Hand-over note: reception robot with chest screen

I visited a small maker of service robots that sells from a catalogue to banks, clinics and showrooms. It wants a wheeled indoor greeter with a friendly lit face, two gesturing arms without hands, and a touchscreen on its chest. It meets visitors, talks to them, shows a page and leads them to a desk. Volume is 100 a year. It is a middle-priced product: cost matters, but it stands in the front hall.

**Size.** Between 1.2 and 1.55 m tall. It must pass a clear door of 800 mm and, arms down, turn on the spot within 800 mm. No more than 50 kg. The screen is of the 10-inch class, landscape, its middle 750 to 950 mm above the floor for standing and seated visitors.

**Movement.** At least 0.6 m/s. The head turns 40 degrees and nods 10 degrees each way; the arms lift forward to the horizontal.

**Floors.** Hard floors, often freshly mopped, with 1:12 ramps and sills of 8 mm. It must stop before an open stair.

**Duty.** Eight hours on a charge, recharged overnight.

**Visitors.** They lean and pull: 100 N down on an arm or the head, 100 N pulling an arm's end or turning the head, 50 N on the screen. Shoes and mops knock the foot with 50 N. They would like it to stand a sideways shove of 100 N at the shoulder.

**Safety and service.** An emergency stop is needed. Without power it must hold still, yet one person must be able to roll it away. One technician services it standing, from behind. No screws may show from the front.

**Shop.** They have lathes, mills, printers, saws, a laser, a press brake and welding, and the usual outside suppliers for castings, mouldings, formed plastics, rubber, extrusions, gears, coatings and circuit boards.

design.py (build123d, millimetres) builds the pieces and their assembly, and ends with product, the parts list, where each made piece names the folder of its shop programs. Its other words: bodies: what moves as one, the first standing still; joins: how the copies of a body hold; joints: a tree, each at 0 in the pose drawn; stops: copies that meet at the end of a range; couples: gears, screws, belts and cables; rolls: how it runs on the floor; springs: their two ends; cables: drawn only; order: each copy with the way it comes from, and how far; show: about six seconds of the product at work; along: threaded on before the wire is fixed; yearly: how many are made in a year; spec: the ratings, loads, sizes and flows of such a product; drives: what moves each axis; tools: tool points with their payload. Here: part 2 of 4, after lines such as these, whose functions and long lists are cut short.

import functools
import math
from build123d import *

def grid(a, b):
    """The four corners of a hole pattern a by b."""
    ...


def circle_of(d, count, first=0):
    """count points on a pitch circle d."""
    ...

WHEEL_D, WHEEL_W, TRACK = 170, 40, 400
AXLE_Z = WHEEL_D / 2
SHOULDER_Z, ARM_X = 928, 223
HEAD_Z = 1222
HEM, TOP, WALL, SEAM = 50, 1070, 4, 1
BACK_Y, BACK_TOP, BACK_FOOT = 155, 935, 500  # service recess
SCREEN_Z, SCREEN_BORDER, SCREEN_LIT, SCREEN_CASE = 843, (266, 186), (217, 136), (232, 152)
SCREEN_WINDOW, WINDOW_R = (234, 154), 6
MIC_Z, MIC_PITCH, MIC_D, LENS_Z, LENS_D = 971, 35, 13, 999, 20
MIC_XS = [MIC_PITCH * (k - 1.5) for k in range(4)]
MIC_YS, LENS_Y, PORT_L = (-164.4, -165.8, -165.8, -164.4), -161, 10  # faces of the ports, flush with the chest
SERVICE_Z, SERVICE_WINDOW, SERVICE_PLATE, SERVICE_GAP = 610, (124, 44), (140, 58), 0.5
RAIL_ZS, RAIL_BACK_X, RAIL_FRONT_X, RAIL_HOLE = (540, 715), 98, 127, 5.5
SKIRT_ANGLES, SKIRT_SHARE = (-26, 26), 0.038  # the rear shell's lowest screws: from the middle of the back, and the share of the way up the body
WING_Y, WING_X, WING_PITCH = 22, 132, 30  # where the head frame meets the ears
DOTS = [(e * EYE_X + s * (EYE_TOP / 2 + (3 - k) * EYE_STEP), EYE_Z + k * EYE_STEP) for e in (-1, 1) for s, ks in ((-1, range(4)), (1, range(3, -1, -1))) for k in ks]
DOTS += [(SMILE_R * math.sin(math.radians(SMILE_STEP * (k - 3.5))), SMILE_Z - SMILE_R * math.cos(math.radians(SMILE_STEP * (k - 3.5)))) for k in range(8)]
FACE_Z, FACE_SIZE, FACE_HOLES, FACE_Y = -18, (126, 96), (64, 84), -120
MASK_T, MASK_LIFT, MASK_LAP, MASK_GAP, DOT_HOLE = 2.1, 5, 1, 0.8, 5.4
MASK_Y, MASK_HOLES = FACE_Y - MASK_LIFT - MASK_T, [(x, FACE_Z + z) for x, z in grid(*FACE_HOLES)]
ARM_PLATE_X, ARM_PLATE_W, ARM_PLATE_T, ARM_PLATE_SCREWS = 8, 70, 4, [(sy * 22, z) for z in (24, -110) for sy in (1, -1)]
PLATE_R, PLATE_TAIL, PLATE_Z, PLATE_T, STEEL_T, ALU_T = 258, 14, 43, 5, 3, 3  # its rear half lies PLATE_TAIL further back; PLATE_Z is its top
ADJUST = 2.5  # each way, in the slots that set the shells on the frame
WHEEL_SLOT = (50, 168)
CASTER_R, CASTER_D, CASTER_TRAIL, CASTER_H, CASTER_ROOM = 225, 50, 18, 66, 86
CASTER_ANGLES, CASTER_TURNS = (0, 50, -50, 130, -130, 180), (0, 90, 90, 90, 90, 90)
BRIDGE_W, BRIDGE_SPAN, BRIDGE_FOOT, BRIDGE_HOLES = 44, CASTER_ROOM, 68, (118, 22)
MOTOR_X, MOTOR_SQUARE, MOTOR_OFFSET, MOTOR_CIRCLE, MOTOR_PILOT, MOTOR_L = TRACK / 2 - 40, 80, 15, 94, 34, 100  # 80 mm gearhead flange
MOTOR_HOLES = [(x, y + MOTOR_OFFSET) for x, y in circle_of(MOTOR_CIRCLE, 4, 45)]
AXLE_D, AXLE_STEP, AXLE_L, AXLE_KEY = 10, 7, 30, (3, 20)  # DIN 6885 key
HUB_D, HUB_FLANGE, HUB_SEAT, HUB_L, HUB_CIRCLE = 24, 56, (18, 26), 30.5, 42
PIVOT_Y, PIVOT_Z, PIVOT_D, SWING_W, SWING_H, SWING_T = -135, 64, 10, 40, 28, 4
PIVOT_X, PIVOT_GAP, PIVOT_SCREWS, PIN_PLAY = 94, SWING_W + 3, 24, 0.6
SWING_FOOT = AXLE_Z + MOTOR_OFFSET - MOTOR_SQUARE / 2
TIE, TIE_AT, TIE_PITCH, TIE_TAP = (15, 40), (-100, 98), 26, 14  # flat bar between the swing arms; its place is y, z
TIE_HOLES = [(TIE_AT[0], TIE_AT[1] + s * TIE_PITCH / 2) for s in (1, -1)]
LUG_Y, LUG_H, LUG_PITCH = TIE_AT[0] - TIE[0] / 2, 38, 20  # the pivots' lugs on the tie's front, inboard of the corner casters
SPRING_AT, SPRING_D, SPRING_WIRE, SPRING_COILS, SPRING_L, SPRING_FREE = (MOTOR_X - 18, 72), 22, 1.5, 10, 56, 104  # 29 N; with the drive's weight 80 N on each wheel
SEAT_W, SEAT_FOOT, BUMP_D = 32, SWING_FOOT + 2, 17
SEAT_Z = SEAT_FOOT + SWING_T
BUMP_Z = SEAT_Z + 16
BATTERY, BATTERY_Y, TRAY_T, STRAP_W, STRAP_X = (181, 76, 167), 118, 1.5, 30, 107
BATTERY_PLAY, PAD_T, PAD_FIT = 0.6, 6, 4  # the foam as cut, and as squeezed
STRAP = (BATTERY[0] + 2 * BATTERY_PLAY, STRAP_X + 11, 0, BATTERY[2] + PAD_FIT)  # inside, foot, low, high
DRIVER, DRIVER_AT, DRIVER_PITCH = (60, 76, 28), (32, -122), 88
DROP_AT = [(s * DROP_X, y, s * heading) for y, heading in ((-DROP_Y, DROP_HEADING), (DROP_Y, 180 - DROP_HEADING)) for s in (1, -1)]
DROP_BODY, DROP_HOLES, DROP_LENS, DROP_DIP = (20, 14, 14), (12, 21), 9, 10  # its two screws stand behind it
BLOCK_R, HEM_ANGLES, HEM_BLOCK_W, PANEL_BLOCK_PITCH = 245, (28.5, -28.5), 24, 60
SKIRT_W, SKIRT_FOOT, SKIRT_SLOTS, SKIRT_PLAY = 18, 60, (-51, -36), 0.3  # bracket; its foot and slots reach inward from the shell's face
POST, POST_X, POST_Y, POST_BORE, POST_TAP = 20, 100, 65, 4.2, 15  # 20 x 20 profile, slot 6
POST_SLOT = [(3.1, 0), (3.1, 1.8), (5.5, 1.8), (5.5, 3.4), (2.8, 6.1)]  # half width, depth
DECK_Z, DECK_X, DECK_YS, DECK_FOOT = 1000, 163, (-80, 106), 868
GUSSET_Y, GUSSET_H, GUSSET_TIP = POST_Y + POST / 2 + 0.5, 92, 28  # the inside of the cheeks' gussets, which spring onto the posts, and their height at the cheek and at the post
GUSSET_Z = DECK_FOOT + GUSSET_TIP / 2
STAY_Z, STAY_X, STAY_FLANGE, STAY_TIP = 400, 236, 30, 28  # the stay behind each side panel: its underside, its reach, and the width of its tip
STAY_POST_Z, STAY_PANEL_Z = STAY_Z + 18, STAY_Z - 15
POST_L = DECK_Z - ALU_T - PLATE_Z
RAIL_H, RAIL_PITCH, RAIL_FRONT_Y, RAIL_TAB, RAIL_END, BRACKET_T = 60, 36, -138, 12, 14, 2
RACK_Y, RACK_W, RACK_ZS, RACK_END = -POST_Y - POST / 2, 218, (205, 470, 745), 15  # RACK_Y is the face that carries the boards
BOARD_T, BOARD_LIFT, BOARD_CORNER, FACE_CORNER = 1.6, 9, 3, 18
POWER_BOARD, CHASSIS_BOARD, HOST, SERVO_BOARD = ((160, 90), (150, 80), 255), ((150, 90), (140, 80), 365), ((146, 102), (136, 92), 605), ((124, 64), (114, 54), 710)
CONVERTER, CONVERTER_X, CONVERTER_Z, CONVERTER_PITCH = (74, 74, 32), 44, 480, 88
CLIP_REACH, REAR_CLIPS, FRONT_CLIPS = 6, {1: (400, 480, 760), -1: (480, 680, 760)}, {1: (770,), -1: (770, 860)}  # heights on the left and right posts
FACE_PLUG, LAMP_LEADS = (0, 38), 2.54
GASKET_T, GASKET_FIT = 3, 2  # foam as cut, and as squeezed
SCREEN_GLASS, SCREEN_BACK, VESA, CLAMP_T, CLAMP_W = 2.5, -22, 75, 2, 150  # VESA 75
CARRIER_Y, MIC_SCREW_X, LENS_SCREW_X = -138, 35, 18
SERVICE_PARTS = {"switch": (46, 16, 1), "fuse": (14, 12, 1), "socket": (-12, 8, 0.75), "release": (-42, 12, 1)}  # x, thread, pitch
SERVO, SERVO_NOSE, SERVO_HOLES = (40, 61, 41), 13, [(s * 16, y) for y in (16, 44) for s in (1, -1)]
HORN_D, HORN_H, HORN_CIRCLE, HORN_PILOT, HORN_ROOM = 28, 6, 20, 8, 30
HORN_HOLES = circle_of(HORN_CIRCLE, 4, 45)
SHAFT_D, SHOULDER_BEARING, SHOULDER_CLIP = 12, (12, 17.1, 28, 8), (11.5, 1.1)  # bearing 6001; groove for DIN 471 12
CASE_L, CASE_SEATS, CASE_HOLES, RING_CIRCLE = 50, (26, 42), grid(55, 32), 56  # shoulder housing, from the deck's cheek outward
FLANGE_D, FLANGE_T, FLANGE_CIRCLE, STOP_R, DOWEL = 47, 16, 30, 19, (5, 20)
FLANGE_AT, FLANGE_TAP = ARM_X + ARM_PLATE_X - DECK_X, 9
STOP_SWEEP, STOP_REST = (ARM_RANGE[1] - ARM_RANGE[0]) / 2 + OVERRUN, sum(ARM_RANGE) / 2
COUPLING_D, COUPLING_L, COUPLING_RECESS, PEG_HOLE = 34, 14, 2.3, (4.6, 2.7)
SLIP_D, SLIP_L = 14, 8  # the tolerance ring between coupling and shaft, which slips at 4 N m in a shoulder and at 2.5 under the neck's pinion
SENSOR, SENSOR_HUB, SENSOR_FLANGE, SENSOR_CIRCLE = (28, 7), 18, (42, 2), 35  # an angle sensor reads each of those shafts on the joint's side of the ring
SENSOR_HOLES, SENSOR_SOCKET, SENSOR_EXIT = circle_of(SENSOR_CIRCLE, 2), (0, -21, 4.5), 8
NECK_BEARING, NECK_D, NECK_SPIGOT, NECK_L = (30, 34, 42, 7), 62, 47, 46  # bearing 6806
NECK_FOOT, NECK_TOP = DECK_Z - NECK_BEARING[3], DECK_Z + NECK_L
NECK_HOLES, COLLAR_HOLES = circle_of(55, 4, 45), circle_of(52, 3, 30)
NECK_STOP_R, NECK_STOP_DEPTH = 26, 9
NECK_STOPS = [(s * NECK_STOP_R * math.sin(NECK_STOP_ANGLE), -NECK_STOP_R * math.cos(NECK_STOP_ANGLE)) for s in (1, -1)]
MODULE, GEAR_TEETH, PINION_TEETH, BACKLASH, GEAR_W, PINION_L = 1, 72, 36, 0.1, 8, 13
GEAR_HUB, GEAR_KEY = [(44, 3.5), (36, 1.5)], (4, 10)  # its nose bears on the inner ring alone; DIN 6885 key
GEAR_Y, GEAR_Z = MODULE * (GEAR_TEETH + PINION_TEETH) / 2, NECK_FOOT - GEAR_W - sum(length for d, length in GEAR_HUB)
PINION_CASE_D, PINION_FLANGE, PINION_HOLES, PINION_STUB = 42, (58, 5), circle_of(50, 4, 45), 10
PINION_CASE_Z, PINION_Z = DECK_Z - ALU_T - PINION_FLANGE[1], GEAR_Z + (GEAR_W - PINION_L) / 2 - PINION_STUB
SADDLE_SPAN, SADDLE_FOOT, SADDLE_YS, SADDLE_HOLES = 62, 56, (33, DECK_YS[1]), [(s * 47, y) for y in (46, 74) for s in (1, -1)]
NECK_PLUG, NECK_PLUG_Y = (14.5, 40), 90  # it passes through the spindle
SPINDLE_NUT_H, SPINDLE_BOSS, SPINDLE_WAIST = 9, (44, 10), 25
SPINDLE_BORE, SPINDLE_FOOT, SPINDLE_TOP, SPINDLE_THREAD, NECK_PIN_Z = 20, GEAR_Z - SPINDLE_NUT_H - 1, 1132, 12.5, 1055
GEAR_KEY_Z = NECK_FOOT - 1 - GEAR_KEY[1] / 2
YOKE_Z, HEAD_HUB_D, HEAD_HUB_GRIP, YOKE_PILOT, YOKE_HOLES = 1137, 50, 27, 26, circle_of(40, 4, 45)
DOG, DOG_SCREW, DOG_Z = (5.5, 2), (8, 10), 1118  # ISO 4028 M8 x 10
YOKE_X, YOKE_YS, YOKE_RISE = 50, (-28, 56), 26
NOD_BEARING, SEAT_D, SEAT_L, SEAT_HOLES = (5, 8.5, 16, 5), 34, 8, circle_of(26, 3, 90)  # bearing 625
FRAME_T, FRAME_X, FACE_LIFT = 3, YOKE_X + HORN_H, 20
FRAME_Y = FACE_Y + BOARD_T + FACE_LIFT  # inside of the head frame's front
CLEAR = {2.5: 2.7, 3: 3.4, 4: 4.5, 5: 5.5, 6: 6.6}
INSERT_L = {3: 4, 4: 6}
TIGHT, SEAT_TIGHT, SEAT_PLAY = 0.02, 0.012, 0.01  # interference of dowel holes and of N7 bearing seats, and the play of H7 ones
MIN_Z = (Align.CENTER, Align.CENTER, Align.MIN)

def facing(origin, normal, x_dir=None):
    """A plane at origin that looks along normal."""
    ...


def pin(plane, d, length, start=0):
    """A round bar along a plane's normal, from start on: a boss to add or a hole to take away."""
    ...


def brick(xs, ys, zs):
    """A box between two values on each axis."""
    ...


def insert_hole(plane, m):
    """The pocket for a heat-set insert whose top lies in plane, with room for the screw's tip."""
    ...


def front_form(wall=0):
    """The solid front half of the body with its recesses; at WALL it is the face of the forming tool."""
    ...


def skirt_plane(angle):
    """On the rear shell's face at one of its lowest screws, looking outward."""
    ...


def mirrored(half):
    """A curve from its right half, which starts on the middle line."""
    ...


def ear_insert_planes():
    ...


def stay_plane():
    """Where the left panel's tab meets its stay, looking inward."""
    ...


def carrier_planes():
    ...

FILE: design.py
def make_chest_carrier():
    """Ducts from the ports to the microphones, and the chest camera's seat."""
    ducts = [(x, y, MIC_Z, MIC_D) for x, y in zip(MIC_XS, MIC_YS)] + [(0, LENS_Y, LENS_Z, LENS_D)]
    with BuildPart() as carrier:
        with BuildSketch(Plane.XZ.offset(-CARRIER_Y)):
            with Locations((0, MIC_Z)):
                SlotOverall(3 * MIC_PITCH + 22, 22)
            with Locations((0, LENS_Z - 4)):
                RectangleRounded(2 * LENS_SCREW_X + 12, 38, 6)
        extrude(amount=3)
        add([pin(facing((x, CARRIER_Y, z), (0, -1, 0)), d + 7, 35) for x, y, z, d in ducts] + [pin(p, 9, 8, -8) for p in carrier_planes()])
        add(front_form(WALL).translate((0, 0.1, 0.1)), mode=Mode.INTERSECT)
        for x, y, z, d in ducts:
            seat = facing((x, y + PORT_L, z), (0, -1, 0))
            add([pin(seat, d + 0.3, 20), pin(seat, d - 2.5, 30, -25)], mode=Mode.SUBTRACT)
        add([h for p in carrier_planes() for h in insert_hole(p, 3)], mode=Mode.SUBTRACT)
    return carrier.part


# ================================================================ turned pieces: (diameter, length) steps of outside and bore from z = 0 up, and the chamfer if not 0.4
def outline_of(steps, edge, inside=False):
    """The radii and heights of a stepped outside or bore, with its free edges chamfered."""
    sign, points, z = -1 if inside else 1, [], 0
    grooves = [b for a, b, c in zip(steps, steps[1:], steps[2:]) if b[0] < min(a[0], c[0])]
    for k, (d, length) in enumerate(steps):
        r = d / 2
        for other, at, way in ((steps[k - 1] if k else None, z, 1), (steps[k + 1] if k + 1 < len(steps) else None, z + length, -1)):
            free = d and (other is None or (sign * (d - other[0]) > 2 * edge + 0.2 and other not in grooves)) and length > 2 * edge
            lead_in = other is not None and 0 < sign * (d - other[0]) < 0.2  # a press seat rises over 1 from the slide fit before it
            points += [(r - sign * edge, at), (r, at + way * edge)][::way] if free else [(r, at + way * lead_in)]
        z += length
    return points


def turned(outside, bore=None, edge=0.4):
    with BuildPart() as piece:
        with BuildSketch(Plane.XZ):
            Polygon(*outline_of(outside, edge), *outline_of(bore or [(0, sum(length for d, length in outside))], edge, True)[::-1], align=None)
        revolve(axis=Axis.Z)
    return piece.part


def tapped(plane, m, depth):
    """A blind thread into the face plane: plain at its major diameter, over its tap drill."""
    core = m - COARSE[m]
    floor = depth + 2 * COARSE[m]
    tip = Solid.make_cone(core / 2, 0, 0.3 * core, Plane(plane.origin - plane.z_dir * floor, plane.x_dir, -plane.z_dir))
    return [pin(plane, m, depth + 1, -depth), pin(plane, core, floor, -floor), tip]


def keyseat(d, key, z, depth):
    """A round-ended seat for a DIN 6885 key, on the +x side of a shaft d."""
    with BuildPart() as seat:
        with BuildSketch(Plane.YZ.offset(d / 2 - depth)):
            with Locations((0, z)):
                SlotOverall(key[1], key[0], rotation=90)
        extrude(amount=depth + 2)
    return seat.part


def keyway(width, reach, length):
    return brick((0, reach), (-width / 2, width / 2), (-1, length + 1))


def top_at(x, y, z):
    return facing((x, y, z), (0, 0, 1))


def bottom_at(x, y, z=0):
    return facing((x, y, z), (0, 0, -1))


COARSE = {2.5: 0.45, 3: 0.5, 4: 0.7, 5: 0.8, 6: 1, 8: 1.25}
KEY_DEPTH, KEY_OVER = {3: 1.8, 4: 2.5}, {3: 1.4, 4: 1.8}  # DIN 6885: in the shaft, in the hub
HUB = [(HUB_D, HUB_SEAT[0]), (HUB_FLANGE, HUB_SEAT[1] - HUB_SEAT[0]), (HUB_D - 0.05, HUB_L - HUB_SEAT[1])], [(AXLE_D, HUB_L)]
PIVOT_PIN = [(15, 3), (PIVOT_D - 0.04, PIVOT_GAP + 2 * STEEL_T + PIN_PLAY), (8, 1.05), (PIVOT_D - 0.04, 3)], None  # groove for DIN 6799 8
SPRING_POST = [(10, BUMP_Z - PLATE_Z), (BUMP_D, SEAT_Z + SPRING_L - BUMP_Z), (SPRING_D + 2, 4)], None
SHOULDER_LAND = CASE_SEATS[1] - CASE_SEATS[0] - SHOULDER_BEARING[3]
SHOULDER_CASE = ([(72, 24), (64, CASE_L - 24)],
                 [(53, CASE_SEATS[0] - 2), (29, 2), (28 + SEAT_PLAY, 8), (24, SHOULDER_LAND), (28 + SEAT_PLAY, 8)])  # seats H7 for 6001: the outer rings slide in
SHAFT_FOOT, SENSOR_FLOOR = HORN_H + 0.5, SHOULDER_CASE[1][0][1]
SENSOR_EXIT_Z = SENSOR_FLOOR - SENSOR_EXIT / 2 - 1
SHOULDER_SHAFT = [(SHAFT_D - 0.02, CASE_SEATS[0] - SHOULDER_CLIP[1] - SHAFT_FOOT), SHOULDER_CLIP, (SHAFT_D + 0.01, CASE_L - CASE_SEATS[0]),
                  (16, FLANGE_AT - FLANGE_T - CASE_L), (FLANGE_D, FLANGE_T), (SHAFT_D, ALU_T)], None  # seat k6 for 6001
SHOULDER_SPACER = [(16, SHOULDER_LAND)], [(SHAFT_D + 0.2, SHOULDER_LAND)], 0.2
COUPLING_FOOT = HORN_H - 2  # from the servo's face
COUPLING_FLOOR = ALU_T + SHAFT_FOOT - COUPLING_FOOT  # on which shaft and ring stop
COUPLING = [(COUPLING_D, COUPLING_L)], [(HORN_D + 0.1, COUPLING_RECESS), (9, COUPLING_FLOOR - COUPLING_RECESS), (SLIP_D, COUPLING_L - COUPLING_FLOOR)]
NECK_CASE = [(NECK_SPIGOT, 7), (NECK_D, NECK_L)], [(42 + SEAT_PLAY, 7), (39, NECK_L - 7), (42 + SEAT_PLAY, 7)]  # seats H7 for 6806: the outer rings slide in
NECK_SPACER = [(34, NECK_L - 7)], [(30.2, NECK_L - 7)], 0.3
SPINDLE = ([(NECK_BEARING[0] - 0.04, NECK_FOOT - SPINDLE_FOOT), (NECK_BEARING[0] + 0.01, NECK_TOP - NECK_FOOT), (34, NECK_PIN_Z - SPINDLE_BOSS[1] / 2 - NECK_TOP), SPINDLE_BOSS,
            (SPINDLE_WAIST - 0.04, SPINDLE_TOP - NECK_PIN_Z - SPINDLE_BOSS[1] / 2)],
           [(SPINDLE_BORE, SPINDLE_TOP - SPINDLE_FOOT)])  # M30 x 1.5 at its foot, for a KMK 6 lock nut; seat k5 for 6806; gear and hub slide on
HEAD_HUB_Z = SPINDLE_TOP - HEAD_HUB_GRIP
HEAD_HUB = [(HEAD_HUB_D, YOKE_Z - HEAD_HUB_Z), (YOKE_PILOT, ALU_T)], [(SPINDLE_WAIST, HEAD_HUB_GRIP), (SPINDLE_BORE, YOKE_Z + ALU_T - SPINDLE_TOP)], 0.8
GEAR = [(MODULE * (GEAR_TEETH + 2), GEAR_W), *GEAR_HUB], [(NECK_BEARING[0] + 0.02, NECK_FOOT - GEAR_Z)], 0.3
PINION_SPAN = 2 * SHOULDER_BEARING[3] + SHOULDER_LAND
PINION_CASE = [PINION_FLANGE, (PINION_CASE_D, PINION_SPAN + 2 - PINION_FLANGE[1])], SHOULDER_CASE[1][:0:-1]  # bored like a shoulder
PINION = [(SHAFT_D - 0.02, PINION_STUB), (MODULE * (PINION_TEETH + 2), PINION_L), (16, PINION_CASE_Z - PINION_Z - PINION_STUB - PINION_L),
          (SHAFT_D + 0.01, PINION_SPAN), SHOULDER_CLIP, (SHAFT_D - 0.02, SENSOR[1] + 2)], None, 0.3  # seat k6 for 6001
SADDLE_Z = PINION_Z - SHAFT_FOOT - ALU_T  # the yaw servo's face
NOD_SEAT = [(SEAT_D, SEAT_L)], [(16 - SEAT_TIGHT, 5), (13, SEAT_L - 5)]  # seat N7 for 625
NOD_SPACER = [(12, 2), (8, FRAME_T + HORN_H)], [(5.2, 2 + FRAME_T + HORN_H)], 0.2  # goes in through the head frame, up to its flange
MIC_PORT = [(MIC_D - 0.1, PORT_L)], [(7, PORT_L)], 0.8
LENS_RING = [(LENS_D - 0.1, PORT_L)], [(14.5, PORT_L - 3), (11, 3)], 0.8
STOP_PINS = [(s * STOP_R * math.sin(math.radians(STOP_REST)), STOP_R * math.cos(math.radians(STOP_REST))) for s in (-1, 1)]  # one for each side
STOP_SLOT = (DOWEL[0] + 0.6, 6)  # width, depth


def make_wheel_hub():
    with BuildPart() as hub:
        add(turned(*HUB))
        add(keyway(AXLE_KEY[0], AXLE_D / 2 + KEY_OVER[3], HUB_L), mode=Mode.SUBTRACT)
        add([pin(top_at(x, y, HUB_SEAT[0]), 5, 10, -1) for x, y in circle_of(HUB_CIRCLE, 4, 45)], mode=Mode.SUBTRACT)
    return hub.part


def make_pivot_pin():
    return turned(*PIVOT_PIN)


def make_spring_post():
    """Its head holds the spring down, and its step is the bump stop."""
    with BuildPart() as post:
        add(turned(*SPRING_POST))
        add(tapped(bottom_at(0, 0), 5, 10), mode=Mode.SUBTRACT)
    return post.part


def make_wheel_spring():
    with BuildPart() as spring:
        Cylinder(SPRING_D / 2, SPRING_L, align=MIN_Z)
        Hole(SPRING_D / 2 - SPRING_WIRE)
    return spring.part


def make_shoulder_housing():
    with BuildPart() as case:
        add(turned(*SHOULDER_CASE))
        with BuildSketch(Plane.XY.offset(CASE_L)):
            with BuildLine(mode=Mode.PRIVATE):
                path = CenterArc((0, 0), STOP_R, 90 - STOP_SWEEP, 2 * STOP_SWEEP)
            SlotArc(path, STOP_SLOT[0])
        extrude(amount=-STOP_SLOT[1], mode=Mode.SUBTRACT)
        add([h for x, y in CASE_HOLES for h in tapped(bottom_at(x, y), 4, 9)], mode=Mode.SUBTRACT)
        add([h for x, y in circle_of(RING_CIRCLE, 3, 30) for h in tapped(top_at(x, y, CASE_L), 3, 7)], mode=Mode.SUBTRACT)
        add([h for x, y in SENSOR_HOLES for h in tapped(bottom_at(x, y, SENSOR_FLOOR), 2.5, 6)], mode=Mode.SUBTRACT)
        add(pin(facing((0, 0, SENSOR_EXIT_Z), (0, -1, 0)), SENSOR_EXIT, 40), mode=Mode.SUBTRACT)  # for the sensor's lead
    return case.part


def make_shoulder_shaft():
    under = FLANGE_AT - FLANGE_T - SHAFT_FOOT
    with BuildPart() as shaft:
        add(turned(*SHOULDER_SHAFT))
        add([h for x, y in circle_of(FLANGE_CIRCLE, 4) for h in tapped(top_at(x, y, under + FLANGE_T), 4, FLANGE_TAP)], mode=Mode.SUBTRACT)
        add([pin(top_at(x, y, under), DOWEL[0] - TIGHT, FLANGE_T + 2, -1) for x, y in STOP_PINS], mode=Mode.SUBTRACT)
    return shaft.part


def make_shoulder_spacer():
    """Lies between the two inner rings, in a shoulder and on the neck's pinion."""
    return turned(*SHOULDER_SPACER)


def make_coupling():
    """Four pegs on the servo's horn drive it, and it drives the shaft through the tolerance ring."""
    with BuildPart() as coupling:
        add(turned(*COUPLING))
        for x, y in HORN_HOLES:
            floor = top_at(x, y, COUPLING_RECESS + PEG_HOLE[1])
            add([pin(floor, PEG_HOLE[0], 6, -6), Solid.make_cone(PEG_HOLE[0] / 2, 0, 0.3 * PEG_HOLE[0], floor)], mode=Mode.SUBTRACT)
    return coupling.part


def make_neck_housing():
    top = NECK_TOP - NECK_FOOT
    with BuildPart() as case:
        add(turned(*NECK_CASE))
        add([h for x, y in NECK_HOLES for h in tapped(bottom_at(x, y, DECK_Z - NECK_FOOT), 3, 7)], mode=Mode.SUBTRACT)
        add([h for x, y in COLLAR_HOLES for h in tapped(top_at(x, y, top), 3, 7)], mode=Mode.SUBTRACT)
        for x, y in NECK_STOPS:  # reamed, over a drilled floor
            floor, drill = bottom_at(x, y, top - NECK_STOP_DEPTH - 1), DOWEL[0] - 0.2
            add([pin(floor, DOWEL[0] - TIGHT, 12, -12.5), pin(floor, drill, 1, -1), Solid.make_cone(drill / 2, 0, 0.3 * drill, floor)], mode=Mode.SUBTRACT)
    return case.part


def make_neck_spacer():
    return turned(*NECK_SPACER)


def make_neck_spindle():
    with BuildPart() as spindle:
        add(turned(*SPINDLE))
        add(keyseat(NECK_BEARING[0], GEAR_KEY, GEAR_KEY_Z - SPINDLE_FOOT, KEY_DEPTH[4]), mode=Mode.SUBTRACT)
        add(pin(facing((0, 0, NECK_PIN_Z - SPINDLE_FOOT), (0, -1, 0)), DOWEL[0] - TIGHT, 30), mode=Mode.SUBTRACT)
        add(pin(facing((0, 0, DOG_Z - SPINDLE_FOOT), (0, 1, 0)), DOG[0] + 0.1, 30), mode=Mode.SUBTRACT)
    return spindle.part


def make_head_hub():
    with BuildPart() as hub:
        add(turned(*HEAD_HUB))
        add([h for x, y in YOKE_HOLES for h in tapped(top_at(x, y, YOKE_Z - HEAD_HUB_Z), 4, 9)], mode=Mode.SUBTRACT)
        add(pin(facing((0, 0, DOG_Z - HEAD_HUB_Z), (0, 1, 0)), DOG_SCREW[0], 30), mode=Mode.SUBTRACT)
    return hub.part


def make_pinion_housing():
    with BuildPart() as case:
        add(turned(*PINION_CASE))
        add([pin(top_at(x, y, 0), 3, PINION_FLANGE[1] + 1, -0.5) for x, y in PINION_HOLES], mode=Mode.SUBTRACT)
        add([h for x, y in SENSOR_HOLES for h in tapped(top_at(x, y, PINION_SPAN + 2), 2.5, 6)], mode=Mode.SUBTRACT)
    return case.part


def spur(teeth):
    """The outline of an involute wheel, 20 degrees, with a tooth on +x."""
    pitch, pressure = MODULE * teeth / 2, math.radians(20)
    base, root, tip = pitch * math.cos(pressure), pitch - 1.25 * MODULE, pitch + MODULE + 0.1
    involute = lambda r: math.tan(math.acos(min(base / r, 1))) - math.acos(min(base / r, 1))
    half = lambda r: (math.pi * MODULE / 2 - BACKLASH) / (2 * pitch) + involute(pitch) - involute(r)
    at = lambda r, angle: Vector(r * math.cos(angle), r * math.sin(angle))
    radii, edges = (root, pitch - MODULE / 4, tip), []
    for k in range(teeth):
        middle = 2 * math.pi * k / teeth
        up, down = [at(r, middle - half(r)) for r in radii], [at(r, middle + half(r)) for r in radii[::-1]]
        edges += [Edge.make_three_point_arc(*up), Edge.make_line(up[2], down[0]), Edge.make_three_point_arc(*down),
                  Edge.make_line(down[2], at(root, middle + 2 * math.pi / teeth - half(root)))]
    return Face(Wire(edges))


def make_neck_gear():
    with BuildPart() as gear:
        add(turned(*GEAR))
        extrude(spur(GEAR_TEETH).translate((0, 0, -1)), amount=NECK_FOOT - GEAR_Z + 2, dir=(0, 0, 1), mode=Mode.INTERSECT)
        add(keyway(GEAR_KEY[0], NECK_BEARING[0] / 2 + KEY_OVER[4], NECK_FOOT - GEAR_Z), mode=Mode.SUBTRACT)
    return gear.part


def make_neck_pinion():
    with BuildPart() as pinion:
        add(turned(*PINION))
        extrude(spur(PINION_TEETH).translate((0, 0, -1)), amount=sum(length for d, length in PINION[0]) + 2, dir=(0, 0, 1), mode=Mode.INTERSECT)
    return pinion.part


def make_nod_bearing_seat():
    with BuildPart() as seat:
        add(turned(*NOD_SEAT))
        add([pin(top_at(x, y, 0), 3, SEAT_L + 2, -1) for x, y in SEAT_HOLES], mode=Mode.SUBTRACT)
    return seat.part


def make_nod_spacer():
    return turned(*NOD_SPACER)


def make_microphone_port():
    return turned(*MIC_PORT)


def make_lens_ring():
    return turned(*LENS_RING)


def post_section():
    """The outline of the 20 x 20 profile with its four T-slots."""
    side = [(-POST / 2 + 1, POST / 2), *[(-w, POST / 2 - depth) for w, depth in POST_SLOT], *[(w, POST / 2 - depth) for w, depth in POST_SLOT[::-1]], (POST / 2 - 1, POST / 2)]
    return [p for a, b in ((1, 0), (0, -1), (-1, 0), (0, 1)) for p in [(a * x - b * y, b * x + a * y) for x, y in side]]


def make_post():
    with BuildPart() as post:
        with BuildSketch():
            Polygon(*post_section()[::-1], align=None)
            Circle(POST_BORE / 2, mode=Mode.SUBTRACT)
        extrude(amount=POST_L)
        add([pin(Plane.XY, 5, POST_TAP), pin(Plane.XY, 5, POST_TAP, POST_L - POST_TAP)], mode=Mode.SUBTRACT)
    return post.part


def folded(middle, t):
    """The section of a sheet t thick whose middle runs through the points; every bend has an inside radius of t."""
    points, sides = [Vector(p) for p in middle], []
    ways = [(b - a).normalized() for a, b in zip(points, points[1:])]
    for side in (t / 2, -t / 2):
        aside = [Vector(-w.Y, w.X) * side for w in ways]
        edges, start = [], points[0] + aside[0]
        for k, corner in enumerate(points[1:-1]):
            before, after = corner - ways[k] * 1.5 * t + aside[k], corner + ways[k + 1] * 1.5 * t + aside[k + 1]
            edges += [Edge.make_line(start, before), Edge.make_tangent_arc(before, ways[k], after)]
            start = after
        sides.append((edges + [Edge.make_line(start, points[-1] + aside[-1])], points[0] + aside[0], points[-1] + aside[-1]))
    return Face(Wire(sides[0][0] + sides[1][0] + [Edge.make_line(sides[0][k], sides[1][k]) for k in (1, 2)]))


def hat(inner, foot, low, high, t):
    """The section of a hat: feet on the level low, out to foot; the crown's underside at high, inner wide."""
    x = inner / 2 + t / 2
    return folded([(-foot, low + t / 2), (-x, low + t / 2), (-x, high + t / 2), (x, high + t / 2), (x, low + t / 2), (foot, low + t / 2)], t)


def discs(points, d, mode=Mode.SUBTRACT):
    """Round holes d at the points, for the sketch in hand."""
    add([Face(Wire.make_circle(d / 2, Plane((x, y, 0)))) for x, y in points], mode=mode)


def slots(points, d, angle=0):
    """Slots d wide in which a screw can be set by ADJUST each way, for the sketch in hand."""
    add([Pos(x, y) * SlotCenterToCenter(2 * ADJUST, d, rotation=angle, mode=Mode.PRIVATE) for x, y in points], mode=Mode.SUBTRACT)


def turn(point, angle):
    return tuple(Vector(point).rotate(Axis.Z, angle))[:2]


def both(points):
    """The points and their mirror images in x."""
    return [(s * x, y) for s in (1, -1) for x, y in points]


POSTS_AT = grid(2 * POST_X, 2 * POST_Y)
BRIDGE_AT = [Pos(0, PLATE_TAIL * (abs(a) > 90)) * Rot(0, 0, a) * Pos(0, -CASTER_R) for a in CASTER_ANGLES]
BRIDGE_SCREWS = [tuple((place * Pos(x, y)).position)[:2] for place in BRIDGE_AT for x, y in grid(*BRIDGE_HOLES)]
PIVOT_BOLTS = both([(PIVOT_X, PIVOT_Y + s * PIVOT_SCREWS / 2) for s in (1, -1)])
STRAP_SCREWS = both([(STRAP_X, BATTERY_Y)])
DRIVER_SCREWS = both([(DRIVER_AT[0], DRIVER_AT[1] + s * DRIVER_PITCH / 2) for s in (1, -1)])
DROP_SCREWS = [tuple(Vector(x, y) + Vector(turn((0, back), heading)))[:2] for x, y, heading in DROP_AT for back in DROP_HOLES]
BLOCK_SCREWS = [turn((0, -BLOCK_R), a) for a in HEM_ANGLES] + [(s * BLOCK_R, s * k * PANEL_BLOCK_PITCH / 2) for s in (1, -1) for k in (1, -1)]
SKIRT_AT = [Plane((p.origin.X, p.origin.Y, 0), (p.z_dir.X, p.z_dir.Y, 0), (0, 0, 1)).location for p in map(skirt_plane, SKIRT_ANGLES)]  # x points outward
SKIRT_SCREWS = [tuple((place * Pos(x, 0)).position)[:2] for place in SKIRT_AT for x in SKIRT_SLOTS]
PLATE_THREADS = {5: BRIDGE_SCREWS + PIVOT_BOLTS + STRAP_SCREWS, 4: DRIVER_SCREWS + SKIRT_SCREWS, 3: DROP_SCREWS}


def make_base_plate():
    with BuildPart() as plate:
        with BuildSketch(Plane.XY.offset(PLATE_Z - PLATE_T)) as flat:
            with Locations((0, PLATE_TAIL / 2)):
                SlotCenterToCenter(PLATE_TAIL, 2 * PLATE_R, rotation=90)
            with Locations(*[place * Pos(0, -40) for place in BRIDGE_AT]):
                SlotCenterToCenter(80, CASTER_ROOM, rotation=90, mode=Mode.SUBTRACT)
            fillet([v for v in flat.vertices() if math.hypot(v.X, v.Y) > PLATE_R - 1 and abs(v.Y) > 2 * PLATE_TAIL], 4)
            with GridLocations(TRACK, 0, 2, 1):
                RectangleRounded(*WHEEL_SLOT, 6, mode=Mode.SUBTRACT)
            discs(POSTS_AT + both([SPRING_AT]), CLEAR[5])
            slots(BLOCK_SCREWS[:2], CLEAR[4], 90)
            slots(BLOCK_SCREWS[2:], CLEAR[4])
            for m, points in PLATE_THREADS.items():
                discs(points, m)
        extrude(amount=PLATE_T)
    return plate.part


def make_caster_bridge():
    with BuildPart() as bridge:
        with BuildSketch(Plane.XZ):
            add(hat(BRIDGE_SPAN, BRIDGE_FOOT + 1, PLATE_Z, CASTER_H, STEEL_T))
        extrude(amount=BRIDGE_W, both=True)
        with BuildSketch():
            RectangleRounded(2 * BRIDGE_FOOT, BRIDGE_W, 10)
            discs(grid(*BRIDGE_HOLES), CLEAR[5])
            Circle(5.25, mode=Mode.SUBTRACT)
        extrude(amount=100, mode=Mode.INTERSECT)
    return bridge.part


def make_pivot_bracket():
    x, width = PIVOT_GAP / 2 + STEEL_T / 2, PIVOT_SCREWS + 20
    with BuildPart() as bracket:
        with BuildSketch(Plane.XZ):
            add(folded([(-x, PIVOT_Z + 20), (-x, PLATE_Z + STEEL_T / 2), (x, PLATE_Z + STEEL_T / 2), (x, PIVOT_Z + 20)], STEEL_T))
        extrude(amount=width, both=True)
        with BuildSketch(Plane.YZ) as ear:
            Rectangle(width, PIVOT_Z + 13, align=(Align.CENTER, Align.MIN))
            fillet(ear.vertices().group_by(Axis.Y)[-1], 16)
            discs([(0, PIVOT_Z)], PIVOT_D)
        extrude(amount=50, both=True, mode=Mode.INTERSECT)
        add([pin(top_at(0, s * PIVOT_SCREWS / 2, PLATE_Z), CLEAR[5], 5, -1) for s in (1, -1)], mode=Mode.SUBTRACT)
    return bracket.part


def make_pivot_lug():
    """A U on the front of the tie, whose two ears carry a pivot's bushes."""
    x, web, eye = (SWING_W - SWING_T) / 2, LUG_Y - SWING_T / 2, SWING_H / 2
    low, high = TIE_AT[1] - LUG_H / 2, TIE_AT[1] + LUG_H / 2
    with BuildPart() as lug:
        with BuildSketch():
            add(folded([(-x, PIVOT_Y - 20), (-x, web), (x, web), (x, PIVOT_Y - 20)], SWING_T))
        extrude(amount=high + 1)
        with BuildSketch(Plane.YZ) as ear:
            Polygon((LUG_Y + 1, low), (LUG_Y + 1, high), (PIVOT_Y - eye, high), (PIVOT_Y - eye, PIVOT_Z - eye), (PIVOT_Y + eye, PIVOT_Z - eye), (PIVOT_Y + eye, low), align=None)
            fillet([v for v in ear.vertices() if v.X < PIVOT_Y or v.Y < PIVOT_Z], eye - 2)
            fillet([v for v in ear.vertices() if v.X < LUG_Y and abs(v.Y - low) < 0.01], 3)
            discs([(PIVOT_Y, PIVOT_Z)], PIVOT_D + 2)
        extrude(amount=SWING_W, both=True, mode=Mode.INTERSECT)
        add([pin(lug_plane(0, s), CLEAR[6], SWING_T + 2, -1) for s in (1, -1)], mode=Mode.SUBTRACT)
    return lug.part


def lug_plane(x, up):
    """On the tie's front, at the upper (1) or lower (-1) screw of a lug."""
    return facing((x, LUG_Y, TIE_AT[1] + up * LUG_PITCH / 2), (0, -1, 0))


def lug_planes():
    return [lug_plane(s * PIVOT_X, up) for s in (1, -1) for up in (1, -1)]

def make_left_swing_arm():
    """A cheek for the gearmotor, screwed to the tie in front, with the spring's seat behind."""
    outer, nose = MOTOR_X + SWING_T / 2, TIE_AT[0] - 12
    half, top, seat = MOTOR_SQUARE / 2 + 3, SWING_FOOT + MOTOR_SQUARE + 2, (SPRING_AT[1] - SEAT_W / 2, SPRING_AT[1] + SEAT_W / 2)
    low, high = TIE_AT[1] - TIE[1] / 2 - 4, TIE_AT[1] + TIE[1] / 2 + 4
    with BuildPart() as arm:
        with BuildSketch(Plane.YZ.offset(MOTOR_X)) as cheek:
            Polygon((nose, low), (-half, SWING_FOOT), (half, SWING_FOOT), (half + 2, SEAT_FOOT + 12), (seat[0], SEAT_FOOT + 12),
                    (seat[0], SEAT_FOOT + 10), (seat[1], SEAT_FOOT + 10), (seat[1], AXLE_Z + 5), (half, top), (-half, top), (nose, high), align=None)
            fillet([v for v in cheek.vertices() if v.Y > AXLE_Z or v.X < 0], 6)
            discs([(x, AXLE_Z + y) for x, y in MOTOR_HOLES], CLEAR[5])
            discs([(0, AXLE_Z)], MOTOR_PILOT + 0.3)
            discs(TIE_HOLES, CLEAR[6])
        extrude(amount=SWING_T)
        with BuildSketch(Plane.XZ.offset(-SPRING_AT[1])):
            add(folded([(outer, SEAT_FOOT + 10), (outer, SEAT_FOOT + SWING_T / 2), (SPRING_AT[0] - SEAT_W / 2, SEAT_FOOT + SWING_T / 2)], SWING_T))
        extrude(amount=SEAT_W / 2, both=True)
        add(pin(top_at(*SPRING_AT, SEAT_FOOT), 14, 5, -1), mode=Mode.SUBTRACT)
    return arm.part


def make_right_swing_arm():
    with BuildPart() as arm:
        add(mirror(make_left_swing_arm(), Plane.YZ, mode=Mode.PRIVATE))
    return arm.part


def tie_planes():
    return [facing((s * MOTOR_X, y, z), (s, 0, 0)) for s in (1, -1) for y, z in TIE_HOLES]


def make_swing_tie():
    """Makes one cradle of the two swing arms, so that the wheels rise and fall together and hold the body upright."""
    with BuildPart() as tie:
        with BuildSketch(Plane.YZ):
            with Locations(TIE_AT):
                Rectangle(*TIE)
        extrude(amount=MOTOR_X, both=True)
        add([h for p in tie_planes() for h in tapped(p, 6, TIE_TAP)] + [pin(-p, 6, TIE[0] + 2, -1) for p in lug_planes()], mode=Mode.SUBTRACT)
    return tie.part


def skirt_tab():
    """The face of a skirt bracket that meets the rear shell, in the bracket's own frame."""
    return Plane(SKIRT_AT[1].inverse() * skirt_plane(SKIRT_ANGLES[1]).offset(-WALL - SKIRT_PLAY).location)


def make_skirt_bracket():
    """Stays on the base plate, and takes a screw through the rear shell's skirt; its slots let it be set against the shell."""
    middle, foot = skirt_tab().offset(-STEEL_T / 2), PLATE_Z + STEEL_T / 2
    up = Vector(-middle.z_dir.Z, middle.z_dir.X)
    screw = Vector(middle.origin.X, middle.origin.Z)
    with BuildPart() as bracket:
        with BuildSketch(Plane.XZ):
            add(folded([(-SKIRT_FOOT, foot), screw + up * (foot - screw.Y) / up.Y, screw + up * SKIRT_W / 2], STEEL_T))
        extrude(amount=SKIRT_W / 2, both=True)
        fillet(bracket.edges().filter_by(lambda e: abs(e.length - STEEL_T) < 0.01), 8)
        with BuildSketch(Plane.XY.offset(PLATE_Z)):
            with Locations(*[(x, 0) for x in SKIRT_SLOTS]):
                SlotCenterToCenter(3, CLEAR[4])
        extrude(amount=STEEL_T, mode=Mode.SUBTRACT)
        add(pin(middle, 5.4, 6, -3), mode=Mode.SUBTRACT)
    return bracket.part


def make_battery_tray():
    y = BATTERY[1] / 2 + BATTERY_PLAY + TRAY_T / 2
    with BuildPart() as tray:
        with BuildSketch(Plane.YZ):
            add(folded([(-y, 22), (-y, TRAY_T / 2), (y, TRAY_T / 2), (y, 22)], TRAY_T))
        extrude(amount=BATTERY[0] / 2 - 5, both=True)
        with BuildSketch():
            RectangleRounded(2 * STRAP[1], STRAP_W, 4)
            discs(both([(STRAP_X, 0)]), CLEAR[5])
        extrude(amount=TRAY_T)
    return tray.part


def make_battery_strap():
    with BuildPart() as strap:
        with BuildSketch(Plane.XZ):
            add(hat(*STRAP, TRAY_T))
        extrude(amount=STRAP_W / 2, both=True)
        with Locations(*both([(STRAP_X, 0)])):
            Hole(CLEAR[5] / 2)
    return strap.part


def make_battery_pad():
    with BuildPart() as pad:
        with BuildSketch():
            RectangleRounded(BATTERY[0] - 20, STRAP_W, 3)
        extrude(amount=PAD_T)
    return pad.part


def make_side_rail():
    """Braces a pair of posts, and its tab takes the front shell. It is set in depth by its slots, and in height along the posts."""
    x, front = POST_X + POST / 2 + ALU_T / 2, RAIL_FRONT_Y + ALU_T / 2
    with BuildPart() as rail:
        with BuildSketch():
            add(folded([(RAIL_FRONT_X + RAIL_TAB, front), (x, front), (x, POST_Y + RAIL_END)], ALU_T))
        extrude(amount=RAIL_H / 2, both=True)
        fillet(rail.edges().filter_by(GeomType.LINE).filter_by(lambda e: abs(e.length - ALU_T) < 0.01), 6)
        add(post_slots(grid(2 * POST_Y, RAIL_PITCH)), mode=Mode.SUBTRACT)
        add(pin(facing((RAIL_FRONT_X, front, 0), (0, 1, 0)), RAIL_HOLE, 10, -5), mode=Mode.SUBTRACT)
    return rail.part


def post_slots(points):
    """Slots along y for the screws in the posts' outer faces, at y, z."""
    with BuildPart() as cutter:
        with BuildSketch(Plane.YZ.offset(POST_X + POST / 2 - 1)):
            with Locations(*points):
                SlotCenterToCenter(2 * ADJUST, CLEAR[5])
        extrude(amount=ALU_T + BRACKET_T + 2)
    return cutter.part


def make_rear_bracket():
    """Lies on a side rail under its rear screws, and takes the rear shell; its slots set the seam."""
    x, rear = POST_X + POST / 2 + ALU_T + BRACKET_T / 2, BACK_Y - WALL - BRACKET_T / 2
    with BuildPart() as bracket:
        with BuildSketch():
            add(folded([(x, POST_Y - RAIL_END), (x, rear), (RAIL_BACK_X - RAIL_TAB, rear)], BRACKET_T))
        extrude(amount=RAIL_H / 2, both=True)
        fillet(bracket.edges().filter_by(GeomType.LINE).filter_by(lambda e: abs(e.length - BRACKET_T) < 0.01), 6)
        add(post_slots([(POST_Y, s * RAIL_PITCH / 2) for s in (1, -1)]), mode=Mode.SUBTRACT)
        add(pin(facing((RAIL_BACK_X, rear, 0), (0, 1, 0)), 5.4, 10, -5), mode=Mode.SUBTRACT)
    return bracket.part


def make_panel_stay():
    """Leads a push on a side panel straight into two posts."""
    root, tip, level, half = POST_X + POST / 2 + ALU_T / 2, STAY_X - ALU_T / 2, STAY_Z + ALU_T / 2, POST_Y + POST / 2 + ADJUST
    with BuildPart() as stay:
        with BuildSketch(Plane.XZ):
            add(folded([(root, STAY_Z + STAY_FLANGE), (root, level), (tip, level), (tip, STAY_Z + ALU_T - STAY_FLANGE)], ALU_T))
        extrude(amount=half, both=True)
        with BuildSketch(Plane.XY.offset(STAY_Z)):
            edge = [(root - 5, half), (root + 15, half), (tip - 15, STAY_TIP / 2), (tip + 5, STAY_TIP / 2)]
            Polygon(*[(x, -y) for x, y in edge], *edge[::-1], align=None)
        extrude(amount=2 * STAY_FLANGE, both=True, mode=Mode.INTERSECT)
        fillet(stay.edges().filter_by(Axis.X).filter_by(lambda e: e.length < ALU_T + 1), 5)
        add([post_slots([(s * POST_Y, STAY_POST_Z) for s in (1, -1)]), pin(stay_plane(), CLEAR[4], 6, -1)], mode=Mode.SUBTRACT)
    return stay.part


STANDOFFS_AT = [(x, z + y) for size, holes, z in (POWER_BOARD, CHASSIS_BOARD, HOST, SERVO_BOARD) for x, y in grid(*holes)]
CONVERTER_SCREWS = [(x, CONVERTER_Z + y) for x, y in grid(2 * CONVERTER_X, CONVERTER_PITCH)]
RACK_SCREWS = both([(POST_X, z) for z in RACK_ZS])


def make_electronics_rack():
    """Carries the boards, and braces the front posts."""
    with BuildPart() as rack:
        with BuildSketch():
            with Locations((0, (RACK_ZS[0] + RACK_ZS[-1]) / 2)):
                RectangleRounded(RACK_W, RACK_ZS[-1] - RACK_ZS[0] + 2 * RACK_END, 6)
            discs(RACK_SCREWS, CLEAR[5])
            discs(STANDOFFS_AT, 4.2)
            discs(CONVERTER_SCREWS, 5.4)
        extrude(amount=-ALU_T)
    return rack.part


def servo_holes(place):
    """What a sheet needs for a servo whose face lies at place."""
    return [place * pin(Plane.XY, HORN_ROOM, 6, -1)] + [place * pin(top_at(x, y, 0), CLEAR[3], 6, -1) for x, y in SERVO_HOLES]


SIDES = [Rot(0, 0, 0), Rot(0, 0, 180)]  # left (+x) and right
SERVO_AT = [*[side * facing((DECK_X - ALU_T, 0, SHOULDER_Z), (1, 0, 0), (0, -1, 0)).location for side in SIDES],
            Pos(0, GEAR_Y, SADDLE_Z), facing((YOKE_X, 0, HEAD_Z), (1, 0, 0), (0, 0, -1)).location]


def gussets():
    """The two flanges that are bent from the left cheek onto the posts."""
    x, y, tip = DECK_X - ALU_T / 2, GUSSET_Y + ALU_T / 2, POST_X - POST / 2
    with BuildPart() as pair:
        with BuildSketch(Plane.XY.offset(DECK_FOOT)):
            add(folded([(tip - 1, -y), (x, -y), (x, y), (tip - 1, y)], ALU_T))
        extrude(amount=GUSSET_H)
        with BuildSketch(Plane.XZ) as side:
            Polygon((tip, DECK_FOOT), (DECK_X + 5, DECK_FOOT), (DECK_X + 5, DECK_FOOT + GUSSET_H), (DECK_X - 20, DECK_FOOT + GUSSET_H), (tip, DECK_FOOT + GUSSET_TIP), align=None)
            fillet([v for v in side.vertices() if v.X < DECK_X], 8)
            with Locations((POST_X, GUSSET_Z)):
                SlotCenterToCenter(2, CLEAR[5], mode=Mode.SUBTRACT)
        extrude(amount=2 * y, both=True, mode=Mode.INTERSECT)
    return pair.part


def make_shoulder_deck():
    """Its top carries the neck, its two cheeks the shoulders; gussets tie each cheek to the posts."""
    x, z = DECK_X - ALU_T / 2, DECK_Z - ALU_T / 2
    with BuildPart() as deck:
        with BuildSketch(Plane.XZ):
            add(folded([(-x, DECK_FOOT), (-x, z), (x, z), (x, DECK_FOOT)], ALU_T))
        extrude(amount=GUSSET_Y - ALU_T - 2, both=True)
        with BuildSketch(Plane.XY.offset(DECK_Z)):
            with Locations((0, sum(DECK_YS) / 2)):
                RectangleRounded(2 * (POST_X + POST), DECK_YS[1] - DECK_YS[0], 8)
        extrude(amount=-ALU_T)
        add([side * gussets() for side in SIDES])
        with BuildSketch(Plane.YZ):
            discs([(y, SHOULDER_Z + up) for y, up in CASE_HOLES], CLEAR[4], Mode.ADD)
        extrude(amount=200, both=True, mode=Mode.SUBTRACT)
        with BuildSketch(Plane.XY.offset(DECK_Z)):
            Circle(NECK_SPIGOT / 2 + 0.15)
            discs(NECK_HOLES, CLEAR[3], Mode.ADD)
            discs(POSTS_AT, CLEAR[5], Mode.ADD)
            discs([(0, GEAR_Y)], PINION_CASE_D + 0.2, Mode.ADD)
            discs([(x, GEAR_Y + y) for x, y in PINION_HOLES], CLEAR[3], Mode.ADD)
            discs(SADDLE_HOLES, 5.4, Mode.ADD)
        extrude(amount=-ALU_T, mode=Mode.SUBTRACT)
        add([hole for place in SERVO_AT[:2] for hole in servo_holes(place)], mode=Mode.SUBTRACT)
    return deck.part


NECK_SOCKET = facing((-SADDLE_SPAN / 2 - ALU_T, NECK_PLUG_Y, (SADDLE_Z + DECK_Z - ALU_T) / 2), (-1, 0, 0))


def make_servo_saddle():
    """Hangs under the deck with the yaw servo, which centres itself in the coupling; one leg holds the socket for the head's leads."""
    x, floor, feet = (SADDLE_SPAN + ALU_T) / 2, SADDLE_Z + ALU_T / 2, DECK_Z - 1.5 * ALU_T
    with BuildPart() as saddle:
        with BuildSketch(Plane.XZ.offset(-SADDLE_YS[1])):
            add(folded([(-SADDLE_FOOT, feet), (-x, feet), (-x, floor), (x, floor), (x, feet), (SADDLE_FOOT, feet)], ALU_T))
        extrude(amount=SADDLE_YS[1] - SADDLE_YS[0], dir=(0, -1, 0))
        fillet(saddle.edges().filter_by(Axis.Z).filter_by(lambda e: abs(e.center().X) > SADDLE_FOOT - 1), 5)
        add([pin(top_at(x, y, feet), CLEAR[4] + 0.5, 6, -3) for x, y in SADDLE_HOLES] + [pin(NECK_SOCKET, 12.3, 6, -5)], mode=Mode.SUBTRACT)
        add(servo_holes(SERVO_AT[2]), mode=Mode.SUBTRACT)
    return saddle.part


def make_arm_plate():
    heights = [z for y, z in ARM_PLATE_SCREWS]
    with BuildPart() as plate:
        with BuildSketch():
            with Locations((0, (max(heights) + min(heights)) / 2)):
                RectangleRounded(ARM_PLATE_W, max(heights) - min(heights) + 16, 8)
            discs(ARM_PLATE_SCREWS, CLEAR[3])
            discs(circle_of(FLANGE_CIRCLE, 4), CLEAR[4])
            Circle(SHAFT_D / 2 + 0.15, mode=Mode.SUBTRACT)
        extrude(amount=ARM_PLATE_T)
    return plate.part


SEAT_AT = facing((-YOKE_X, 0, HEAD_Z), (1, 0, 0)).location


def make_nod_yoke():
    x, z = YOKE_X + ALU_T / 2, YOKE_Z + ALU_T / 2
    with BuildPart() as yoke:
        with BuildSketch(Plane.XZ.offset(-YOKE_YS[1])):
            add(folded([(-x, HEAD_Z + YOKE_RISE), (-x, z), (x, z), (x, HEAD_Z + YOKE_RISE)], ALU_T))
        extrude(amount=YOKE_YS[1] - YOKE_YS[0], dir=(0, -1, 0))
        fillet(yoke.edges().filter_by(Axis.X).group_by(Axis.Z)[-1], 10)
        add([pin(top_at(x, y, YOKE_Z), CLEAR[4], 5, -1) for x, y in YOKE_HOLES] + [pin(top_at(0, 0, YOKE_Z), YOKE_PILOT + 0.3, 5, -1)], mode=Mode.SUBTRACT)
        add(servo_holes(SERVO_AT[3]) + [SEAT_AT * pin(top_at(x, y, 0), CLEAR[3], 6, -5) for x, y in SEAT_HOLES] + [SEAT_AT * pin(Plane.XY, 12, 6, -5)], mode=Mode.SUBTRACT)
    return yoke.part


def make_head_frame():
    """Built round the head's centre: the face board in front, the nod axis through its cheeks, the ears on its wings."""
    x, front, wing = FRAME_X + FRAME_T / 2, FRAME_Y - FRAME_T / 2, WING_Y + FRAME_T / 2
    low, high, tail = FACE_Z - FACE_HOLES[1] / 2 - 9, FACE_Z + FACE_HOLES[1] / 2 + 9, WING_PITCH / 2 + 8
    with BuildPart() as frame:
        with BuildSketch():
            add(folded([(-WING_X - 7, wing), (-x, wing), (-x, front), (x, front), (x, wing), (WING_X + 7, wing)], FRAME_T))
        extrude(amount=100, both=True)
        with BuildSketch(Plane.YZ):
            Polygon((FRAME_Y - 10, low), (FRAME_Y + 15, low), (0, -tail), (WING_Y + 10, -tail), (WING_Y + 10, tail), (0, tail), (FRAME_Y + 15, high), (FRAME_Y - 10, high), align=None)
        extrude(amount=200, both=True, mode=Mode.INTERSECT)
        add([pin(facing((FRAME_X, y, z), (1, 0, 0)), CLEAR[2.5], 4, -1) for y, z in HORN_HOLES] + [pin(facing((-FRAME_X, 0, 0), (-1, 0, 0)), NOD_SPACER[0][1][0] + 0.2, 4, -1)], mode=Mode.SUBTRACT)
        add([pin(p, CLEAR[3], 4, -1) for p in ear_insert_planes()], mode=Mode.SUBTRACT)
        with BuildSketch(Plane.XZ.offset(-FRAME_Y)):
            with Locations((0, FACE_Z + FACE_PLUG[1] - 9)):
                RectangleRounded(40, 34, 6)
            discs(MASK_HOLES, 4.2, Mode.ADD)
        extrude(amount=FRAME_T, mode=Mode.SUBTRACT)
    return frame.part


def make_screen_clamp():
    """Screwed to the screen's VESA 75 holes; its feet bear behind the shell and squeeze the gasket."""
    y, foot = SCREEN_WINDOW[1] / 2 + 3, SCREEN_WINDOW[1] / 2 + 21
    levels = (-WALL - CLAMP_T / 2, SCREEN_BACK - CLAMP_T / 2)
    with BuildPart() as clamp:
        with BuildSketch(Plane.YZ):
            add(folded([(-foot - 1, levels[0]), (-y, levels[0]), (-y, levels[1]), (y, levels[1]), (y, levels[0]), (foot + 1, levels[0])], CLAMP_T))
        extrude(amount=CLAMP_W, both=True)
        with BuildSketch():
            RectangleRounded(CLAMP_W, 2 * foot, 6)
            RectangleRounded(50, 50, 6, mode=Mode.SUBTRACT)
            discs(grid(VESA, VESA), CLEAR[4])
        extrude(amount=-40, mode=Mode.INTERSECT)
    return clamp.part


def make_screen_gasket():
    with BuildPart() as gasket:
        with BuildSketch():
            RectangleRounded(SCREEN_BORDER[0] - 2, SCREEN_BORDER[1] - 2, 1)
            RectangleRounded(SCREEN_WINDOW[0] + 2, SCREEN_WINDOW[1] + 2, WINDOW_R, mode=Mode.SUBTRACT)
        extrude(amount=GASKET_T)
    return gasket.part


def make_speaker_gasket():
    with BuildPart() as gasket:
        Cylinder(32, GASKET_T, align=MIN_Z)
        Hole(26)
    return gasket.part


def make_service_plate():
    """A hat on the rear posts. Switch, fuse, socket and brake release stay on the frame, and look through the rear shell's window; z = 0 is its face."""
    feet = POST_Y + POST / 2 - (BACK_Y - WALL - SERVICE_GAP)
    with BuildPart() as plate:
        with BuildSketch(Plane.XZ):
            add(hat(SERVICE_PLATE[0], POST_X + POST / 2, feet, -ALU_T, ALU_T))
        extrude(amount=SERVICE_PLATE[1], both=True)
        with BuildSketch():
            RectangleRounded(2 * POST_X + POST - 1, SERVICE_PLATE[1], 5)
            discs(both([(POST_X, 0)]), CLEAR[5])
            for x, d, pitch in SERVICE_PARTS.values():
                discs([(x, 0)], d + 0.3)
        extrude(amount=feet, mode=Mode.INTERSECT)
    return plate.part


# ================================================================ the maker's own boards, bare
def bare_board(size, holes, corner=BOARD_CORNER, leads=()):
    with BuildPart() as board:
        with BuildSketch():
            RectangleRounded(*size, corner)
            discs(grid(*holes), 3.2)
            if leads:
                discs(leads, 0.9)
        extrude(amount=BOARD_T)
    return board.part


def make_power_board():
    return bare_board(*POWER_BOARD[:2])


def make_chassis_board():
    return bare_board(*CHASSIS_BOARD[:2])


def make_servo_board():
    return bare_board(*SERVO_BOARD[:2])


def make_face_board():
    return bare_board(FACE_SIZE, FACE_HOLES, FACE_CORNER, [(x, z - FACE_Z + s * LAMP_LEADS / 2) for x, z in DOTS for s in (1, -1)])


# ================================================================ standard parts
def sunk_screw(length):  # ISO 10642 M3; its origin is the top of the head
    with BuildPart() as part:
        with BuildSketch(Plane.XZ):
            Polygon((0, -length), (1.15, -length), (1.5, 0.35 - length), (1.5, -1.86), (3.36, 0), (0, 0), align=None)
        revolve(axis=Axis.Z)
        with BuildSketch():
            RegularPolygon(1, 6, major_radius=False)
        extrude(amount=-1.2, mode=Mode.SUBTRACT)
    return part.part


def screw(m, length, head, height, domed):
    key = {2.5: 2, 3: 2.5 - 0.5 * domed, 4: 3 - 0.5 * domed, 5: 4 - domed, 6: 5 - domed}[m]
    crown = [(head / 2, 0.15 * height), (0.45 * head, 0.4 * height), (0.2 * head, height)] if domed else [(head / 2, 0.9 * height), (0.45 * head, height)]
    with BuildPart() as part:
        with BuildSketch(Plane.XZ):
            Polygon((0, -length), (0.38 * m, -length), (m / 2, 0.12 * m - length), (m / 2, 0), (head / 2, 0), *crown, (0, height), align=None)
        revolve(axis=Axis.Z)
        with BuildSketch(Plane.XY.offset(height)):
            RegularPolygon(key / 2, 6, major_radius=False)
        extrude(amount=-0.55 * height, mode=Mode.SUBTRACT)
    return part.part


@functools.cache
def cap_screw(m, length):  # ISO 4762
    return screw(m, length, {2.5: 4.5, 3: 5.5, 4: 7, 5: 8.5}[m], m, False)


@functools.cache
def button_screw(m, length):  # ISO 7380
    return screw(m, length, {3: 5.7, 4: 7.6, 5: 9.5, 6: 10.5}[m], 0.55 * m, True)


@functools.cache
def sleeve(bore, *steps, start=0):
    """Washers, inserts, bushes and standoffs: (diameter, length) steps round one bore."""
    with BuildPart() as part:
        for d, length in steps:
            with Locations((0, 0, start)):
                Cylinder(d / 2, length, align=MIN_Z)
            start += length
        if bore:
            Cylinder(bore / 2, 500, mode=Mode.SUBTRACT)
    return part.part


def insert(m):
    return sleeve(m, (m + 1, INSERT_L[m]), start=-INSERT_L[m])


@functools.cache
def nut(m, flats, height, collar=0):
    with BuildPart() as part:
        with BuildSketch():
            RegularPolygon(flats / 2, 6, major_radius=False)
        extrude(amount=height)
        if collar:
            Cylinder(0.45 * flats, height + collar, align=MIN_Z)
        Hole(m / 2)
    return part.part


@functools.cache
def inner_ring(bore, land, outside, width):
    return turned([(land, width)], [(bore, width)], 0.3)


@functools.cache
def outer_ring(bore, land, outside, width):
    """With its balls and seals, which stand back from the faces."""
    with BuildPart() as part:
        add(turned([(outside, width)], [(outside - 0.33 * (outside - bore), width)], 0.3))
        add(sleeve(land + 0.1, (outside - 1, width - 0.6), start=0.3))
    return part.part


@functools.cache
def e_clip(groove, outside, t):  # DIN 6799
    with BuildPart() as part:
        with BuildSketch():
            Circle(outside / 2)
            Circle(groove / 2, mode=Mode.SUBTRACT)
            Polygon((0, -0.42 * groove), (outside, -0.42 * groove), (outside, 0.42 * groove), (0, 0.42 * groove), align=None, mode=Mode.SUBTRACT)
        extrude(amount=t)
    return part.part


def make_shoulder_clip():  # DIN 471 12 x 1, which pliers spread and slide on from the shaft's end
    groove = SHOULDER_CLIP[0]
    with BuildPart() as clip:
        with BuildSketch():
            with Locations((-0.4, 0)):
                Circle(groove / 2 + 1.4)
            with Locations((groove / 2 + 1.3, 0)):
                RectangleRounded(4, 7.6, 1.2)
                Rectangle(6, 1.2, mode=Mode.SUBTRACT)
            Circle(groove / 2, mode=Mode.SUBTRACT)
            discs([(groove / 2 + 1.5, s * 2.2) for s in (1, -1)], 1.7)
        extrude(amount=1)
    return clip.part


def make_dog_screw():  # ISO 4028; its origin is the shoulder behind the dog, which points to -z
    d, length = DOG_SCREW[0], DOG_SCREW[1] - DOG[1]
    with BuildPart() as part:
        add(sleeve(0, DOG, (d, length), start=-DOG[1]))
        with BuildSketch(Plane.XY.offset(length)):
            RegularPolygon(2, 6, major_radius=False)
        extrude(amount=-4, mode=Mode.SUBTRACT)
    return part.part


@functools.cache
def parallel_key(width, length):  # DIN 6885 A, standing on x = 0
    with BuildPart() as part:
        with BuildSketch(Plane.YZ):
            SlotOverall(length - 0.1, width - 0.02, rotation=90)
        extrude(amount=width)
    return part.part


def make_slot_nut():
    """For slot 6, M5; z = 0 is the profile's face. Its sprung ball bears on the slot's floor, and keeps it at any height."""
    with BuildPart() as part:
        with BuildSketch(Plane.XZ.offset(5)):
            Polygon(*mirrored([(0, -0.6), (2.9, -0.6), (2.9, -1.8), (5.2, -1.8), (5.2, -3.3), (3.4, -5.1)]), align=None)
        extrude(amount=-15)
        Hole(2.5)
        with Locations((0, 6.5, 1.5 - POST_SLOT[-1][1])):
            Sphere(1.5)
    return part.part


def make_mask_standoff():  # M3, a stud below and a thread above
    with BuildPart() as standoff:
        with BuildSketch():
            RegularPolygon(2.5, 6, major_radius=False)
        extrude(amount=MASK_LIFT)
        add(pin(Plane.XY, 3, 6, -6))
        add(pin(Plane.XY, 3, 5, 0.5), mode=Mode.SUBTRACT)
    return standoff.part


def make_cable_clip():
    with BuildPart() as clip:
        Box(18, 20, 1.5, align=MIN_Z)
        Box(18, 8, 2 * CLIP_REACH - 0.5, align=MIN_Z)
        with Locations((0, 0, CLIP_REACH)):
            Box(15.6, 10, 8.6, mode=Mode.SUBTRACT)
    return clip.part


def make_spindle_nut():  # KMK 6, which locks itself
    with BuildPart() as part:
        add(sleeve(30, (45, SPINDLE_NUT_H)))
        with PolarLocations(22.5, 4):
            Box(4, 5, 20, mode=Mode.SUBTRACT)
    return part.part
